We sell bows and accessories to target archers and hunters, who want to carry one weighted stabilizer rod beside the riser and aim it to balance the bow.
We need a single-sided adjustable mount for that rod, at 1,500 a year.

1. It fixes to the riser's accessory hole: 5/16-24 UNF, threaded at least 15 mm deep, in the front or back face, with its centre 10 to 18 mm from the riser's side.
2. It takes rods with a 5/16-24 stud, 5/8 to 3/4 in long, and an end face 18 to 25 mm across. The worst rod is 356 mm long, with 850 g taken at its far end.
3. The rod must aim from 20° above level to 60° below, and from straight back to 35° outward. Adjusting one angle must not free the other.
4. Once locked, each angle must hold twice the worst rod's static moment.
5. Archers must be able to note both angles and find them again, the vertical one in steps of 3° or finer.
6. The rod comes off without tools while the mount stays set on the bow. A rod that has worked half a turn loose must not drop out.
7. If adjustment needs a tool, it must be the 1/4 in hex key that archers already carry.
8. One version must serve left- and right-handed bows.
9. With the rod straight back, it stands out no more than 35 mm from the riser's side.
10. Everything that goes on the bow, without the rod, weighs 160 g at most.
11. It lives outdoors in rain. The body is black, and any markings must stand out from it.
12. Factory cost is 40 US dollars at most, with no more than 3,000 dollars of tooling.

We are a small metalworking firm with saws, presses, CNC mills and lathes, welding and polishing, but no marking laser. Suppliers nearby cast, forge, mould, plate, anodise and paint, and fasteners come from stock.

## Design

**What the rod does to the mount**

1. **Load.** The 850 g is taken as 8.4 N. The rod face ends up 53.5 mm from the horizontal pivot, so the moment is 8.4 N × (356 + 53.5) mm = 3.4 N·m. The lever to the vertical joint's axis is slightly shorter, so 3.4 N·m covers both joints. Each lock must therefore hold 6.9 N·m. The horizontal joint sees this when the bow is laid on its side.

**Two angles in 35 mm**

2. **Two separate hinges.** A ball joint would be smaller, but slackening it frees both angles at once. I use a drum that turns about a level axis, and an arm that swings about an axis square to it.

3. **The arm passes under the drum.** Flange, drum and cap stand 30.1 mm out from the riser. A 25.4 mm socket hung outboard of them would make that about 55 mm. Under the drum, the arm adds nothing to the width.

4. **Friction locks, not teeth.** Teeth at 3° on a 26 mm drum would have a pitch of π × 26 / 120 = 0.68 mm, which is fine work and easily damaged. Friction also allows any angle.

5. **Aluminium 6061-T6.** The four main pieces weigh about 96 g. In steel they would weigh about 280 g and break the mass limit alone.

**Holding on to different risers**

6. **A slotted tab.** The tab is 8.5 mm thick, with a slot of 8.5 × 23 mm. The bolt can sit from 8 mm from the riser's side, where its washer meets the flange, to 21 mm.

7. **A shelf against the riser's side.** With the rod 35° outward and the hole 18 mm in, twice the load puts 4.5 N·m about the bolt. The flange's flat shelf bears on the riser up to 11.6 mm from the bolt's centreline, so its edge takes about 390 N. At 7 N·m the bolt pulls 4.4 kN, and friction under it supplies the other half of the couple: 0.15 × 4.4 kN = 660 N on one face. Both sides of the tab have a shelf, so it fits the front or back of the riser.

8. **A 16 mm washer under the bolt.** It spreads 4.4 kN over about 64 mm² beside the slot, or 69 MPa. The 7/8 in bolt leaves 12.1 mm in the riser; a 1 in bolt would reach 15.3 mm and could bottom.

**The vertical joint: a split ring**

9. **Straight spigot and bore.** The spigot is 17.92 mm and the bore 18 mm. A taper would centre itself but admit the bracket from one side only. A straight bore takes it from either side, which gives both hands in one version.

10. **Clamp screw.** The ring runs into an ear with a 1 mm slit, closed by a 5/16-24 screw. At 7 N·m it pulls 7 / (0.2 × 7.94 mm) = 4.4 kN. Counting only that force on each side of the spigot, and no leverage from the ear, the joint holds 2 × 0.15 × 4.4 kN × 9 mm = 12 N·m.

11. **Cap and wave washer.** The cap seats on the spigot's end, so turning the drum can't unscrew it. In the 0.6 mm seam a wave washer presses with 80 N. That removes end play and leaves about 2 × 0.15 × 80 N × 10.5 mm = 0.25 N·m of drag. It steadies the bare arm, not a loaded rod.

**The horizontal joint: a cone**

12. **60° cone under the ear.** At 12 N·m the pivot screw pulls 7.6 kN. The cone holds 0.15 × 7.6 kN × 6.2 mm / (sin 30° + 0.15 cos 30°) = 11 N·m. A flat face within the same outline would hold about 8 N·m and could lock off-centre by the screw's play. The cone centres the arm, and is steep enough to let go when slackened.

13. **A 1 mm gap stays between the flat faces,** so the screw's whole force goes into the cone. A 4.6 mm neck puts the cone below the arm's thin rim.

14. **One tapped hole for both screws.** They enter from opposite ends and their tips stay about 2 mm apart once the slit has closed by half. Both take the 1/4 in key.

**Letting the rod go, but not by accident**

15. **Drop-in barrel nut.** Unscrewing a rod from a plain tapped socket takes 15 turns or more. Here a loose cross-tapped nut stays on the stud and drops into a pocket, while the stud passes down an 8.4 mm slot. Turning the rod draws the nut against the end wall.

16. **Retaining washer.** An acetal washer grips the stud and sits 2 mm deep in a recess, so the stud can't rise up the slot. Half a turn loose, 1.5 mm is still in the recess, 0.6 mm of it past the rounded and chamfered edges; about two turns free it. It stands 0.5 mm proud, so every rod end seats on it.

**Scales without a laser**

17. **Ticks engraved through the black coat.** They show as bright metal. At 2.5° they lie 0.57 mm apart on the drum; at 1° they would lie 0.23 mm apart and merge, as each is 0.25 mm wide. Both drum edges carry them, for either hand. The arm has 5° ticks to 40° each way.

**Making 1,500 a year**

Casting dies would use up the tooling money, and silicon-rich casting alloys anodise poorly. Bar stock needs neither dies nor special alloys.

- Riser bracket: turned from both ends, then milled to the tab and slot.
- Knuckle: profiled and bored from flat bar; the cone is formed by a 60° cutter's flank, and the slit is sawn.
- Socket arm: turned, then milled from above and below. Flats run out in the cutter's radius.
- End cap: turned, knurled and threaded, with a relief behind the thread.
- Barrel nut: turned, then drilled and tapped across in a jig.
- Retaining washer: turned from acetal rod.
- Aluminium pieces: anodised black. Scales and pointer are engraved afterwards.
- Bought: three stainless 5/16-24 screws, the wave washer and an ISO 7089 M8 washer.

**Assembly**

1. Slide the knuckle onto the spigot, scale beside the pointer.
2. Add the wave washer, and screw the cap home by hand.
3. Fit the clamp screw from above, with anti-seize.
4. Seat the arm on the cone and fit the pivot screw from below, with anti-seize.
5. Swing both joints, set zero and tighten.
6. Try the barrel nut in its pocket. Pack the retaining washer, riser bolt and riser washer loose.

**Check against the brief**

1. Riser hole: met, 8 to 21 mm from the side, with 12.1 mm of bolt in the riser.
2. Rods: met for fit; a 5/8 in stud reaches 15.9 − 0.5 − 4 = 11.4 mm into the nut, and a 3/4 in stud clears the pocket's curved back by 1.4 mm at its middle and 0.4 mm at its edge. How the acetal washer stands long loading is to be tested.
3. Angles: met, with separate locks. The scales cover 27.5° up to 67.5° down, and 40° outward. The swing axis tilts with the drum, so swinging a tilted arm also changes the rod's true slope: to aim 60° down and 35° outward together takes 65° of tilt and 17° of swing.
4. Holding: 12 and 11 N·m worked out against 6.9; to be tested, as friction is assumed.
5. Scales: met, 2.5° vertical and 5° horizontal.
6. Release: met, without tools; still held at half a turn.
7. Key: met, also for the riser bolt.
8. Either hand: met, by refitting the bracket from the other side.
9. Width: met, 30.1 mm.
10. Mass: met, 143 g with all fittings; 119 g without the nut and loose fittings.
11. Rain and legibility: black anodising, stainless steel and acetal serve this; to be tested.
12. Cost: not costed. Bar stock, stock screws and no dies serve it, but neither limit is shown to be kept. Before release, material, machining, anodising, engraving, bought parts and assembly must be summed against 40 dollars, and the jig and special cutters against 3,000.

**Trade-offs and open points**

- A heavy rod drops when the clamp screw is slackened, so the archer must hold it.
- I keep the slit at 1 mm to leave 5.5 mm of ear under the screw head. I estimate that it closes by about half at 7 N·m. With the loosest fit the tips may meet at 9 to 12 N·m. To be tested.
- The counterbore's corner, though rounded to 0.3 mm, probably yields locally at first tightening. I put the limit for either screw at 16 N·m, to be tested. This isn't settled: the ear's stress at 7 and 16 N·m, and its fatigue over repeated tightening, must first be worked out, and the ear thickened if it falls short.
- The clamp screw has 9.4 mm in the thread, but only 8.9 mm past its chamfer.
- The pivot screw's head bears on the arm, so a knock in the unscrewing direction can slacken it. That stays open: the screw needs a washer under its head that is keyed to the knuckle, so that the arm can't turn the screw. This isn't in the model yet.

design.py (build123d, millimetres) builds the pieces and their assembly, and ends with product, the parts list, where each made piece names the folder of its shop programs. Its other words: bodies: what moves as one, the first standing still; joints: a tree, each at 0 in the pose drawn; after: joints that move first; holds_by: the pair that keeps a setting, or hand, or load; loose: taken away before the rest moves; flexible: thin and springy; stops: copies that meet at the end of a range; order: each copy with the way it comes from, and how far; show: about six seconds of the product at work; stands: false if it is held, hung or bolted down; mounted: what a wall, door or bench holds; comes_out: pulls right out; beside: lies by the product; carries: the load of its use; yearly: how many are made in a year; spec: the ratings, loads, sizes and flows of such a product.

FILE: design.py
"""Single-sided side-rod mount for a bow: a slotted riser bracket, a graduated knuckle and a socket arm."""

from math import acos, atan2, cos, hypot, radians, sin, tan

from build123d import *


# Threads and screws. The clamp screw is tightened to 7 N m, the pivot screw to 12 N m
THREAD_D, THREAD_PITCH = 7.94, 1.058  # 5/16-24 UNF: riser bolt, rod stud and both joint screws
SCREW_HOLE, THREAD_CORE = 8.4, 6.9
HEAD_D, HEAD_H, HEAD_ROUND, TIP_BEVEL = 11.9, 7.9, 0.8, 0.5
KNURLS, KNURL_W, KNURL_LAND = 44, 0.4, 1
KEY, KEY_DEPTH = 6.35, 4.5
HEAD_BORE, HEAD_BORE_ROUND = 12.5, 0.3
CLAMP_SCREW_L, PIVOT_SCREW_L = 15.9, 12.7  # 5/8 in and 1/2 in
STUD_D, STUD_PITCH = 9.525, 1.058  # 3/8-24 UNF between cap and spigot
STUD_CREST, STUD_PLAY = 9.51, 0.09  # the stud's major diameter, and what comes off its pitch diameter to leave room for anodising
EDGE = 0.3

# Vertical joint
DRUM_D, DRUM_W = 26, 19.5
SEAM = 0.6  # each side of the drum: the cap seats on the spigot's end, so the knuckle can't turn it
BORE_D, BORE_BEVEL, SPIGOT_D = 18, 0.6, 17.92  # straight, so that the bracket enters from either side; 0.055 of play once anodised
# A wave washer under the cap presses with 80 N: the slack joint keeps some drag, and the cap can't shake loose
WAVE_D, WAVE_HOLE, WAVE_T, WAVE_FREE, WAVES = 23.5, 18.3, 0.3, 1, 4

# Riser bracket
FLANGE_W, FLANGE_BEVEL = 6.3, 0.6
THRUST_D = 23  # shoulder that the drum bears on
TAB_W, TAB_T, TAB_L, TAB_ROUND, TAB_BLEND = 20.4, 8.5, 31.5, 6.5, 2
SLOT_W, SLOT_L, SLOT_START = 8.5, 23, 2  # for the 5/16-24 riser bolt
TAP_DRILL, TAP_HOLE_L, TAP_L = 8.5, 23, 17

# Knuckle
PIVOT_Y = 15.5
EAR_TOP = 11
CLAMP_SEAT = 6.5
SLIT = 1
CONE_D, CONE_L, CONE_ANGLE = 15, 4.4, 30  # carries the arm, and is steep enough to let go
NECK_L = 4.6  # takes the cone below the arm's rim and its scale

TICK_W, TICK_DEPTH = 0.25, 0.2
TICK_STEP, TICKS_BELOW, TICKS_ABOVE = 2.5, 11, 27
TICK_LENGTHS = (7.7, 2.6, 3.8, 2.6)  # a long one each 10 degrees
MARK_W, MARK_L, MARK_X, POINTER_X = 1.8, 1.4, 1.3, 5.6
ARM_TICK_STEP, ARM_TICKS, ARM_TICK_LENGTHS = 5, 8, (4, 2.5)  # round the arm's pivot end

# End cap
CAP_W, CAP_BEVEL, STUD_BEVEL = 3.7, 0.6, 0.8
GRIP_TEETH, GRIP_W, GRIP_DEPTH = 102, 0.5, 0.14  # straight knurl of 0.8 pitch, drawn shallower than it is rolled
STUD_L, RELIEF_D, RELIEF_W = 12.5, 8, 2

# Socket arm
SOCKET_D, SOCKET_ROUND, ARM_L = 25.4, 1.2, 53.5  # length from the pivot to the rod face
ARM_W, ARM_TOP, ARM_GAP = 19, 5.8, 1  # the gap stays open, so that the pivot screw wedges the cone
FLAT_L, FLAT_RUNOUT = 36.5, 6.5
RECESS_D, RECESS_DEPTH, RECESS_ROUND, MOUTH_D = 21, 2, 0.5, 14.5  # seat for the retaining washer
STUD_SLOT = 8.4  # passes the rod's 5/16-24 stud
POCKET_D, POCKET_BACK, POCKET_FLOOR = 16, 12, 8.5
SHOULDER_R, SHOULDER_ANGLE, SHOULDER_ROUND, RIM_ROUND = 14.3, 30, 1.5, 0.6
HOLLOW_W, HOLLOW_L, HOLLOW_AT, HOLLOW_DEPTH, HOLLOW_ROUND = 14, 16, 18.5, 15, 3.5
WINDOW_W, WINDOW_L = 10, 15.5  # through the hollow's floor
SEAT_BORE, SEAT_DEPTH, PIVOT_SEAT = 15.2, 3.8, 4.8

# Barrel nut
NUT_D, NUT_BEVEL = 15.85, 0.6  # drawn in its pocket, though it leaves with the rod

# Loose fittings. The retaining washer grips the rod's 5/16-24 UNF-2A stud by its tight bore, and nests in the socket's recess:
# it seats any rod end, and bars the way out through the slot until the rod is two turns slack
WASHER_D, WASHER_HOLE, WASHER_T, WASHER_BEVEL = 20.6, 7.5, 2.5, 0.4
RISER_BOLT_L = 22.2  # 7/8 in, which leaves 12 in the riser
SPREADER_D, SPREADER_T = 16, 1.6  # ISO 7089 washer that carries the bolt's head across the slot

TILT, SWING, DRUM_Z = -2.5, -7, 33.6

DRUM_R, SOCKET_R = DRUM_D / 2, SOCKET_D / 2
ARM_DROP = DRUM_R + ARM_GAP + ARM_TOP
POCKET_Y = POCKET_BACK - ARM_L
SPIGOT_L = DRUM_W + SEAM
CONE_SLOPE = tan(radians(CONE_ANGLE))
PEG_L = NECK_L + CONE_L
SEAT_R = CONE_D / 2 - (ARM_GAP + SEAT_DEPTH - NECK_L) * CONE_SLOPE
RIM_X, TIP_X, SLOT_X = FLANGE_W - FLANGE_BEVEL, FLANGE_W + TAB_L, FLANGE_W + SLOT_START + SLOT_L / 2
ROOT_X = RIM_X + DRUM_R - TAB_W / 2
DRUM_TICKS = [(k * TICK_STEP, TICK_LENGTHS[k % 4]) for k in range(-TICKS_BELOW, TICKS_ABOVE + 1)]
END_TICKS = [(k * ARM_TICK_STEP, ARM_TICK_LENGTHS[k % 2]) for k in range(-ARM_TICKS, ARM_TICKS + 1)]
UP, DOWN = (Align.CENTER, Align.CENTER, Align.MIN), (Align.CENTER, Align.CENTER, Align.MAX)


def groove(radius, start, length, width=TICK_W, depth=TICK_DEPTH):
    """A V along Z on the +X side of a cylinder."""
    with BuildPart(mode=Mode.PRIVATE) as vee:
        with BuildSketch(Plane.XY.offset(start)):
            Polygon((radius - depth, 0), (radius + depth, -width), (radius + depth, width), align=None)
        extrude(amount=length)
    return vee.part


def arrow(base, way):
    """Corners of an index triangle that points along X."""
    return [(base, way * MARK_W / 2), (base, -way * MARK_W / 2), (base + way * MARK_L, 0)]


# Z along the drum, X toward the scale's zero
DIAL = Plane((0, 0, 0), x_dir=(0, -1, 0), z_dir=(1, 0, 0))


def make_riser_bracket():
    """Origin on the axis, at the shoulder that the drum bears on."""
    with BuildPart() as bracket:
        with BuildSketch() as profile:
            Polygon((-SPIGOT_L, 0), (TIP_X, 0), (TIP_X, TAB_W / 2), (ROOT_X, TAB_W / 2), (RIM_X, DRUM_R), (SEAM, DRUM_R),
                    (SEAM, THRUST_D / 2), (0, THRUST_D / 2), (0, SPIGOT_D / 2), (-SPIGOT_L, SPIGOT_D / 2), align=None)
            for x, size in ((TIP_X, TAB_ROUND), (ROOT_X, TAB_BLEND)):
                fillet(profile.vertices().sort_by_distance((x, TAB_W / 2))[0], size)
            chamfer([profile.vertices().sort_by_distance(p)[0] for p in ((SEAM, DRUM_R), (-SPIGOT_L, SPIGOT_D / 2))], EDGE)
        revolve(axis=Axis.X)
        # Two flats leave the tab, and the shelves that bear on the riser's side
        with Locations(*[(TIP_X, side * (TAB_T + DRUM_D) / 2) for side in (1, -1)]):
            Box(2 * TAB_L, DRUM_D, DRUM_D, mode=Mode.SUBTRACT)
        with BuildSketch(Plane.XZ), Locations((SLOT_X, 0)):
            SlotOverall(SLOT_L, SLOT_W)
        extrude(amount=TAB_T, both=True, mode=Mode.SUBTRACT)
        chamfer([e for f in bracket.faces().filter_by(Plane.XZ) for e in f.inner_wires().edges()], EDGE)
        # Thread for the cap
        with Locations(Plane.YZ.offset(-SPIGOT_L)):
            Cylinder(STUD_D / 2, TAP_L, align=UP, mode=Mode.SUBTRACT)
            Cylinder(TAP_DRILL / 2, TAP_HOLE_L, align=UP, mode=Mode.SUBTRACT)
        # Pointer
        add(DIAL * groove(DRUM_R, 0, POINTER_X - MARK_L / 2), mode=Mode.SUBTRACT)
        with BuildSketch(Plane.XZ.offset(DRUM_R - TICK_DEPTH)):
            Polygon(*arrow(POINTER_X, -1), align=None)
        extrude(amount=1, mode=Mode.SUBTRACT)
    return bracket.part


def knuckle_outline():
    """Drum and ear, seen along the drum."""
    tangent = atan2(EAR_TOP, PIVOT_Y) + acos(DRUM_R / hypot(PIVOT_Y, EAR_TOP))
    with BuildSketch(mode=Mode.PRIVATE) as outline:
        Circle(DRUM_R)
        with Locations((0, -DRUM_R)):
            Rectangle(PIVOT_Y + DRUM_W / 2, DRUM_R + EAR_TOP, align=Align.MIN)
        # A slope from the drum's crown backs the upper ear against the clamp screw
        Polygon((0, 0), (PIVOT_Y, EAR_TOP), (DRUM_R * cos(tangent), DRUM_R * sin(tangent)), align=None)
    return outline.sketch


def make_knuckle():
    """Origin at the middle of the drum."""
    half = DRUM_W / 2
    with BuildPart() as knuckle:
        with BuildSketch(Plane.YZ):
            add(knuckle_outline())
        extrude(amount=half, both=True)
        # The ear is round about the screws
        with BuildSketch():
            with Locations((0, PIVOT_Y)):
                Rectangle(DRUM_D, DRUM_D, align=(Align.CENTER, Align.MIN))
                Circle(half, mode=Mode.SUBTRACT)
        extrude(amount=DRUM_R, both=True, mode=Mode.SUBTRACT)
        # Bore for the spigot
        with Locations(Plane.YZ):
            Hole(BORE_D / 2)
        chamfer(knuckle.edges().filter_by(GeomType.CIRCLE).filter_by(lambda edge: abs(edge.radius - BORE_D / 2) < 0.001), BORE_BEVEL)
        # Neck and cone for the arm
        with Locations((0, PIVOT_Y, -DRUM_R)):
            Cylinder(CONE_D / 2, NECK_L, align=DOWN)
            with Locations((0, 0, -NECK_L)):
                Cone(CONE_D / 2 - CONE_L * CONE_SLOPE, CONE_D / 2, CONE_L, align=DOWN)
        # One hole for both screws: clear above the slit, tapped below it
        with Locations((0, PIVOT_Y, DRUM_R)):
            CounterBoreHole(SCREW_HOLE / 2, HEAD_BORE / 2, DRUM_R - CLAMP_SEAT, depth=DRUM_R)
        fillet(knuckle.faces().filter_by(lambda face: face.radius == HEAD_BORE / 2).edges().sort_by(Axis.Z)[0], HEAD_BORE_ROUND)
        with Locations(Location((0, PIVOT_Y, -DRUM_R - PEG_L), (180, 0, 0))):
            CounterSinkHole(THREAD_D / 2, SCREW_HOLE / 2, counter_sink_angle=90)
        with Locations((0, DRUM_D)):
            Box(DRUM_D, 2 * DRUM_D, SLIT, align=UP, mode=Mode.SUBTRACT)
        # A scale along each edge, for either hand, with a triangle at zero
        add([DIAL * Rot(Z=-angle) * groove(DRUM_R, start, length) for angle, length in DRUM_TICKS for start in (-half, half - length)], mode=Mode.SUBTRACT)
        with BuildSketch(Plane.XZ.offset(DRUM_R - TICK_DEPTH)):
            for way in (1, -1):
                Polygon(*arrow(way * MARK_X, way), align=None)
        extrude(amount=1, mode=Mode.SUBTRACT)
        # Index line for the arm's scale
        add(Location((0, PIVOT_Y), 90) * groove(half, -DRUM_R, ARM_TICK_LENGTHS[0]), mode=Mode.SUBTRACT)
    return knuckle.part


def make_end_cap():
    """Origin on the axis, at the face toward the drum; the stud points along +Z."""
    with BuildPart() as cap:
        with BuildSketch(Plane.XZ) as profile:
            Polygon((0, -CAP_W), (DRUM_R, -CAP_W), (DRUM_R, 0), (RELIEF_D / 2, 0), (RELIEF_D / 2, RELIEF_W),
                    (STUD_D / 2, RELIEF_W), (STUD_D / 2, STUD_L), (0, STUD_L), align=None)
            for corner, size in (((DRUM_R, -CAP_W), CAP_BEVEL), ((DRUM_R, 0), EDGE), ((STUD_D / 2, STUD_L), STUD_BEVEL)):
                chamfer(profile.vertices().sort_by_distance(corner)[0], size)
        revolve(axis=Axis.Z)
        with PolarLocations(0, GRIP_TEETH):
            add(groove(DRUM_R, -CAP_W, CAP_W, GRIP_W, GRIP_DEPTH), mode=Mode.SUBTRACT)
    return cap.part


def make_socket_arm():
    """Origin where the pivot crosses the socket's axis; the rod face looks along -Y."""
    half = ARM_W / 2
    with BuildPart() as arm:
        with BuildSketch() as profile:
            Polygon((0, half), (0, POCKET_Y), (MOUTH_D / 2, POCKET_Y), (MOUTH_D / 2, RECESS_DEPTH - ARM_L), (RECESS_D / 2, RECESS_DEPTH - ARM_L),
                    (RECESS_D / 2, -ARM_L), (SOCKET_R, -ARM_L), (SOCKET_R, half), align=None)
            for corner, size in (((SOCKET_R, -ARM_L), SOCKET_ROUND), ((RECESS_D / 2, -ARM_L), RECESS_ROUND), ((RECESS_D / 2, RECESS_DEPTH - ARM_L), RECESS_ROUND)):
                fillet(profile.vertices().sort_by_distance(corner)[0], size)
        revolve(axis=Axis.Y)
        # Side flats, which run out into the socket, and the round pivot end
        with BuildSketch():
            with Locations(*[(side * (half + FLAT_RUNOUT), 0) for side in (1, -1)]):
                SlotCenterToCenter(2 * FLAT_L, 2 * FLAT_RUNOUT, rotation=90)
            Rectangle(SOCKET_D, SOCKET_D, align=(Align.CENTER, Align.MIN))
            Circle(half, mode=Mode.SUBTRACT)
        extrude(amount=SOCKET_D, both=True, mode=Mode.SUBTRACT)
        # The top is cut down to pass under the drum, and leaves a sloping shoulder round the pocket
        rise = SOCKET_D - ARM_TOP
        with BuildSketch(Plane((0, POCKET_Y, ARM_TOP), x_dir=(1, 0, 0), z_dir=(0, -1, 0))):
            Polygon((SHOULDER_R, 0), (2 * ARM_L, 0), (2 * ARM_L, rise), (SHOULDER_R - rise * tan(radians(SHOULDER_ANGLE)), rise), align=None)
        revolve(axis=Axis((0, POCKET_Y, 0), (0, 0, 1)), revolution_arc=180, mode=Mode.SUBTRACT)
        fillet(arm.faces().filter_by(GeomType.CONE).edges().filter_by_position(Axis.Z, POCKET_FLOOR, SOCKET_D), SHOULDER_ROUND)
        # Pocket for the barrel nut, and the slot that passes the rod's stud
        with Locations((0, POCKET_Y, -POCKET_FLOOR)):
            Cylinder(POCKET_D / 2, SOCKET_D, align=UP, mode=Mode.SUBTRACT)
        with Locations((0, -ARM_L, 0)):
            Box(STUD_SLOT, 2 * POCKET_BACK, SOCKET_D, align=UP, mode=Mode.SUBTRACT)
        wall = arm.faces().filter_by(lambda face: face.radius == POCKET_D / 2)
        fillet(wall.edges().filter_by(GeomType.BSPLINE).filter_by_position(Axis.Z, POCKET_FLOOR, SOCKET_D), RIM_ROUND)
        # Lightening hollow, open below
        with BuildSketch(Plane.XY.offset(ARM_TOP)), Locations((0, -HOLLOW_AT)):
            RectangleRounded(HOLLOW_W, HOLLOW_L, HOLLOW_ROUND)
        extrude(amount=-HOLLOW_DEPTH, mode=Mode.SUBTRACT)
        chamfer(arm.edges(Select.LAST).group_by(Axis.Z)[-1], EDGE)
        with BuildSketch(), Locations((0, -HOLLOW_AT)):
            SlotOverall(WINDOW_L, WINDOW_W, rotation=90)
        extrude(amount=-SOCKET_D, mode=Mode.SUBTRACT)
        # Cone seat, and the pivot screw's hole from below
        with Locations((0, 0, ARM_TOP)):
            Hole(SEAT_BORE / 2, SEAT_DEPTH)
            with Locations((0, 0, -SEAT_DEPTH)):
                CounterSinkHole(SCREW_HOLE / 2, SEAT_R, counter_sink_angle=2 * CONE_ANGLE)
        with Locations(Location((0, 0, -SOCKET_R), (180, 0, 0))):
            CounterBoreHole(SCREW_HOLE / 2, HEAD_BORE / 2, SOCKET_R - PIVOT_SEAT)
        # Scale of the horizontal angle
        add([Rot(Z=90 + angle) * groove(half, ARM_TOP - length, length) for angle, length in END_TICKS], mode=Mode.SUBTRACT)
    return arm.part


def make_barrel_nut():
    """Origin where the thread crosses the axis."""
    with BuildPart() as nut:
        Cylinder(NUT_D / 2, 2 * POCKET_FLOOR)
        chamfer(nut.edges().filter_by(GeomType.CIRCLE), NUT_BEVEL)
        with Locations(Plane.XZ):
            Hole(THREAD_D / 2)  # 5/16-24 for the rod's stud
    return nut.part


def make_wave_washer():
    """At its free height, about the middle of the seam that it is pressed into."""
    rise, angles = (WAVE_FREE - WAVE_T) / 2, [radians(a) for a in range(0, 360, 15)]
    rims = [Edge.make_spline([(d / 2 * cos(a), d / 2 * sin(a), rise * sin(WAVES * a) - WAVE_T / 2) for a in angles], periodic=True) for d in (WAVE_HOLE, WAVE_D)]
    with BuildPart() as washer:
        extrude(Face.make_surface_from_curves(*rims), WAVE_T, dir=(0, 0, 1))
    return washer.part


def make_riser_washer():
    with BuildPart() as washer:
        Cylinder(SPREADER_D / 2, SPREADER_T, align=UP)
        Hole(SCREW_HOLE / 2)
    return washer.part


def make_retaining_washer():
    """Origin on the axis, at one face; either face enters the recess."""
    with BuildPart() as washer:
        Cylinder(WASHER_D / 2, WASHER_T, align=UP)
        chamfer(washer.edges().filter_by(GeomType.CIRCLE), WASHER_BEVEL)
        Hole(WASHER_HOLE / 2)
    return washer.part


def make_screw(length):
    """5/16-24 socket head cap screw with a knurled head; origin under the head."""
    with BuildPart() as screw:
        Cylinder(HEAD_D / 2, HEAD_H, align=UP)
        fillet(screw.edges().sort_by(Axis.Z)[-1], HEAD_ROUND)
        Cylinder(THREAD_D / 2, length, align=DOWN)
        chamfer(screw.edges().sort_by(Axis.Z)[0], TIP_BEVEL)
        with BuildSketch(Plane.XY.offset(HEAD_H)):
            RegularPolygon(KEY / 2, 6, major_radius=False)
        extrude(amount=-KEY_DEPTH, mode=Mode.SUBTRACT)
        with PolarLocations(0, KNURLS):
            add(groove(HEAD_D / 2, KNURL_LAND, HEAD_H - 2 * KNURL_LAND, KNURL_W, KNURL_W / 2), mode=Mode.SUBTRACT)
    return screw.part


CENTRE = Pos(0, 0, DRUM_Z)
KNUCKLE = CENTRE * Rot(X=TILT)
PIVOT = KNUCKLE * Pos(0, PIVOT_Y, -ARM_DROP)
ARM = PIVOT * Rot(Z=SWING)
CAP = CENTRE * Pos(X=-DRUM_W / 2 - SEAM) * Rot(Y=90)

if __name__ == "__main__":
    assembly = Compound(children=[
        CENTRE * Pos(X=DRUM_W / 2) * make_riser_bracket(),  # Riser bracket-1
        KNUCKLE * make_knuckle(),  # Knuckle-1
        CAP * Pos(Z=SEAM / 2) * make_wave_washer(),  # Wave washer-1
        CAP * make_end_cap(),  # End cap-1
        KNUCKLE * Pos(0, PIVOT_Y, CLAMP_SEAT) * make_screw(CLAMP_SCREW_L),  # Clamp screw-1
        ARM * make_socket_arm(),  # Socket arm-1
        PIVOT * Pos(Z=-PIVOT_SEAT) * Rot(X=180) * make_screw(PIVOT_SCREW_L),  # Pivot screw-1
        ARM * Pos(Y=POCKET_Y) * make_barrel_nut(),  # Barrel nut-1
        Pos(-63, 38) * make_retaining_washer(),  # Retaining washer-1
        Pos(-50, 56) * make_riser_washer(),  # Riser washer-1
        Pos(-36, 66, HEAD_H) * Rot(X=180) * make_screw(RISER_BOLT_L),  # Riser bolt-1
    ])


def made(folder, **more):
    return {"folder": folder, "material": "aluminium 6061-T6", "finish": "black anodised aluminium", **more}


def thread(male, start, end, d=THREAD_D, pitch=THREAD_PITCH):
    return [{"male": male, "d": d, "pitch": pitch, "from": start, "to": end}]


def bought_screw(size, length):
    return {"bought": f"socket head cap screw 5/16-24 UNF x {size} in, knurled head, 18-8 stainless", "material": "stainless steel 304",
            "finish": "stainless steel", "threads": thread(True, [0, 0, 0], [0, 0, -length])}


ABOVE, BELOW, PIVOT_AT = list(PIVOT.z_axis.direction), list(-PIVOT.z_axis.direction), list(PIVOT.position)
SWING_RANGE = [-269.5, 48.6]  # off the bow, where the socket meets the tab at both ends
SLACK, SCREW_OUT = 180, 15 * 360  # degrees of the key: to free a joint, and to take the screw out
ROD_WEIGHT, ROD_L = 8.4, 356  # 850 g at the end of a 14 in rod
ROD_END = list((ARM * Pos(Y=-ARM_L - ROD_L)).position)
ROD_MOMENT = round(ROD_WEIGHT * (ARM_L + ROD_L) / 1000, 1)
FITTINGS = ["Retaining washer-1", "Riser washer-1", "Riser bolt-1"]  # packed loose, for the archer's rod and bow

product = {
    "name": "Adjustable side-rod mount for a bow",
    "yearly": 1500,
    "pieces": {
        "Riser bracket": made("riser_bracket", threads=thread(False, [-SPIGOT_L, 0, 0], [TAP_L - SPIGOT_L, 0, 0], STUD_D, STUD_PITCH)),
        "Knuckle": made("knuckle", threads=thread(False, [0, PIVOT_Y, 0], [0, PIVOT_Y, -DRUM_R - PEG_L])),
        "End cap": made("end_cap", threads=thread(True, [0, 0, RELIEF_W], [0, 0, STUD_L], STUD_D, STUD_PITCH)),
        "Socket arm": made("socket_arm"),
        "Barrel nut": made("barrel_nut", threads=thread(False, [0, -NUT_D / 2, 0], [0, NUT_D / 2, 0])),
        "Retaining washer": {"folder": "retaining_washer", "material": "acetal (POM)", "finish": "black plastic"},
        "Wave washer": {"bought": f"wave washer {WAVE_HOLE} x {WAVE_D} x {WAVE_T}, {WAVES} waves, {WAVE_FREE} high when free, 80 N at {SEAM}",
                        "material": "stainless spring steel 301", "finish": "stainless steel", "flexible": True, "grams": 0.4},
        "Clamp screw": bought_screw("5/8", CLAMP_SCREW_L),
        "Pivot screw": bought_screw("1/2", PIVOT_SCREW_L),
        "Riser bolt": bought_screw("7/8", RISER_BOLT_L),
        "Riser washer": {"bought": "ISO7089 M8", "material": "stainless steel 304", "finish": "stainless steel"},
    },
    "bodies": {
        "bracket": ["Riser bracket-1", "Wave washer-1", "End cap-1"], "knuckle": ["Knuckle-1"], "arm": ["Socket arm-1"],
        "clamp screw": ["Clamp screw-1"], "pivot screw": ["Pivot screw-1"], "nut": ["Barrel nut-1"],
    },

    "joints": [
        {"name": "tilt", "type": "hinge", "on": "bracket", "moves": "knuckle", "at": [0, 0, DRUM_Z], "axis": [1, 0, 0],
         "after": {"tilt lock": SLACK}, "holds_by": ["Knuckle-1", "Riser bracket-1"]},
        {"name": "swing", "type": "hinge", "on": "knuckle", "moves": "arm", "at": PIVOT_AT, "axis": ABOVE, "range": SWING_RANGE,
         "after": {"swing lock": SLACK}, "holds_by": ["Socket arm-1", "Knuckle-1"]},
        {"name": "tilt lock", "type": "screw", "on": "knuckle", "moves": "clamp screw", "at": PIVOT_AT, "axis": ABOVE,
         "pitch": THREAD_PITCH, "range": [0, SCREW_OUT], "comes_out": True},
        {"name": "swing lock", "type": "screw", "on": "knuckle", "moves": "pivot screw", "at": PIVOT_AT, "axis": BELOW,
         "pitch": THREAD_PITCH, "range": [0, SCREW_OUT], "comes_out": True},
        # Without a rod the nut only lies in its pocket; in use the rod's stud draws it against the end wall
        {"name": "release", "type": "turn-slide", "on": "arm", "moves": "nut", "at": list((ARM * Pos(Y=POCKET_Y)).position), "axis": ABOVE,
         "range": [0, 25], "loose": True},
    ],
    "stops": [{"joint": "swing", "at": end, "between": ["Socket arm-1", "Riser bracket-1"]} for end in SWING_RANGE],
    "order": [
        {"put": ["Riser bracket-1"]},
        {"put": ["Knuckle-1"], "from": [-1, 0, 0], "travel": 25},
        {"put": ["Wave washer-1"], "from": [-1, 0, 0], "travel": 10},
        {"put": ["End cap-1"], "from": [-1, 0, 0], "travel": 20},
        {"put": ["Clamp screw-1"], "from": ABOVE, "travel": 25},
        {"put": ["Socket arm-1"], "from": BELOW, "travel": 20},
        {"put": ["Pivot screw-1"], "from": BELOW, "travel": 25},
        {"put": ["Barrel nut-1"], "from": ABOVE, "travel": 25},
        {"put": FITTINGS, "from": [0, 0, 1], "travel": 50},
    ],
    "show": [
        {"move": {"tilt lock": SLACK, "swing lock": SLACK}, "seconds": 0.8},
        {"move": {"tilt": 35}, "seconds": 1.3},
        {"move": {"swing": -40}, "seconds": 1.3},
        {"move": {"tilt lock": 0, "swing lock": 0}, "seconds": 0.8},
        {"move": {"release.slide": 25}, "seconds": 1},
        {"move": {"release.slide": 0}, "seconds": 1},
    ],
    "carries": [{"on": ["Socket arm-1"], "newtons": ROD_WEIGHT}],  # it acts at the rod's far end, as under spec
    "stands": False,
    "mounted": ["Riser bracket-1"],
    "beside": FITTINGS,
    "spec": {
        "grams": 108,
        "loads": [{"on": "Socket arm-1", "newtons": ROD_WEIGHT, "way": [0, 0, -1], "at": ROD_END},
                  {"joint": "tilt", "newton_metres": ROD_MOMENT}, {"joint": "swing", "newton_metres": ROD_MOMENT}],
        "mates": [["Barrel nut-1", "5/16-24"]],
    },
}
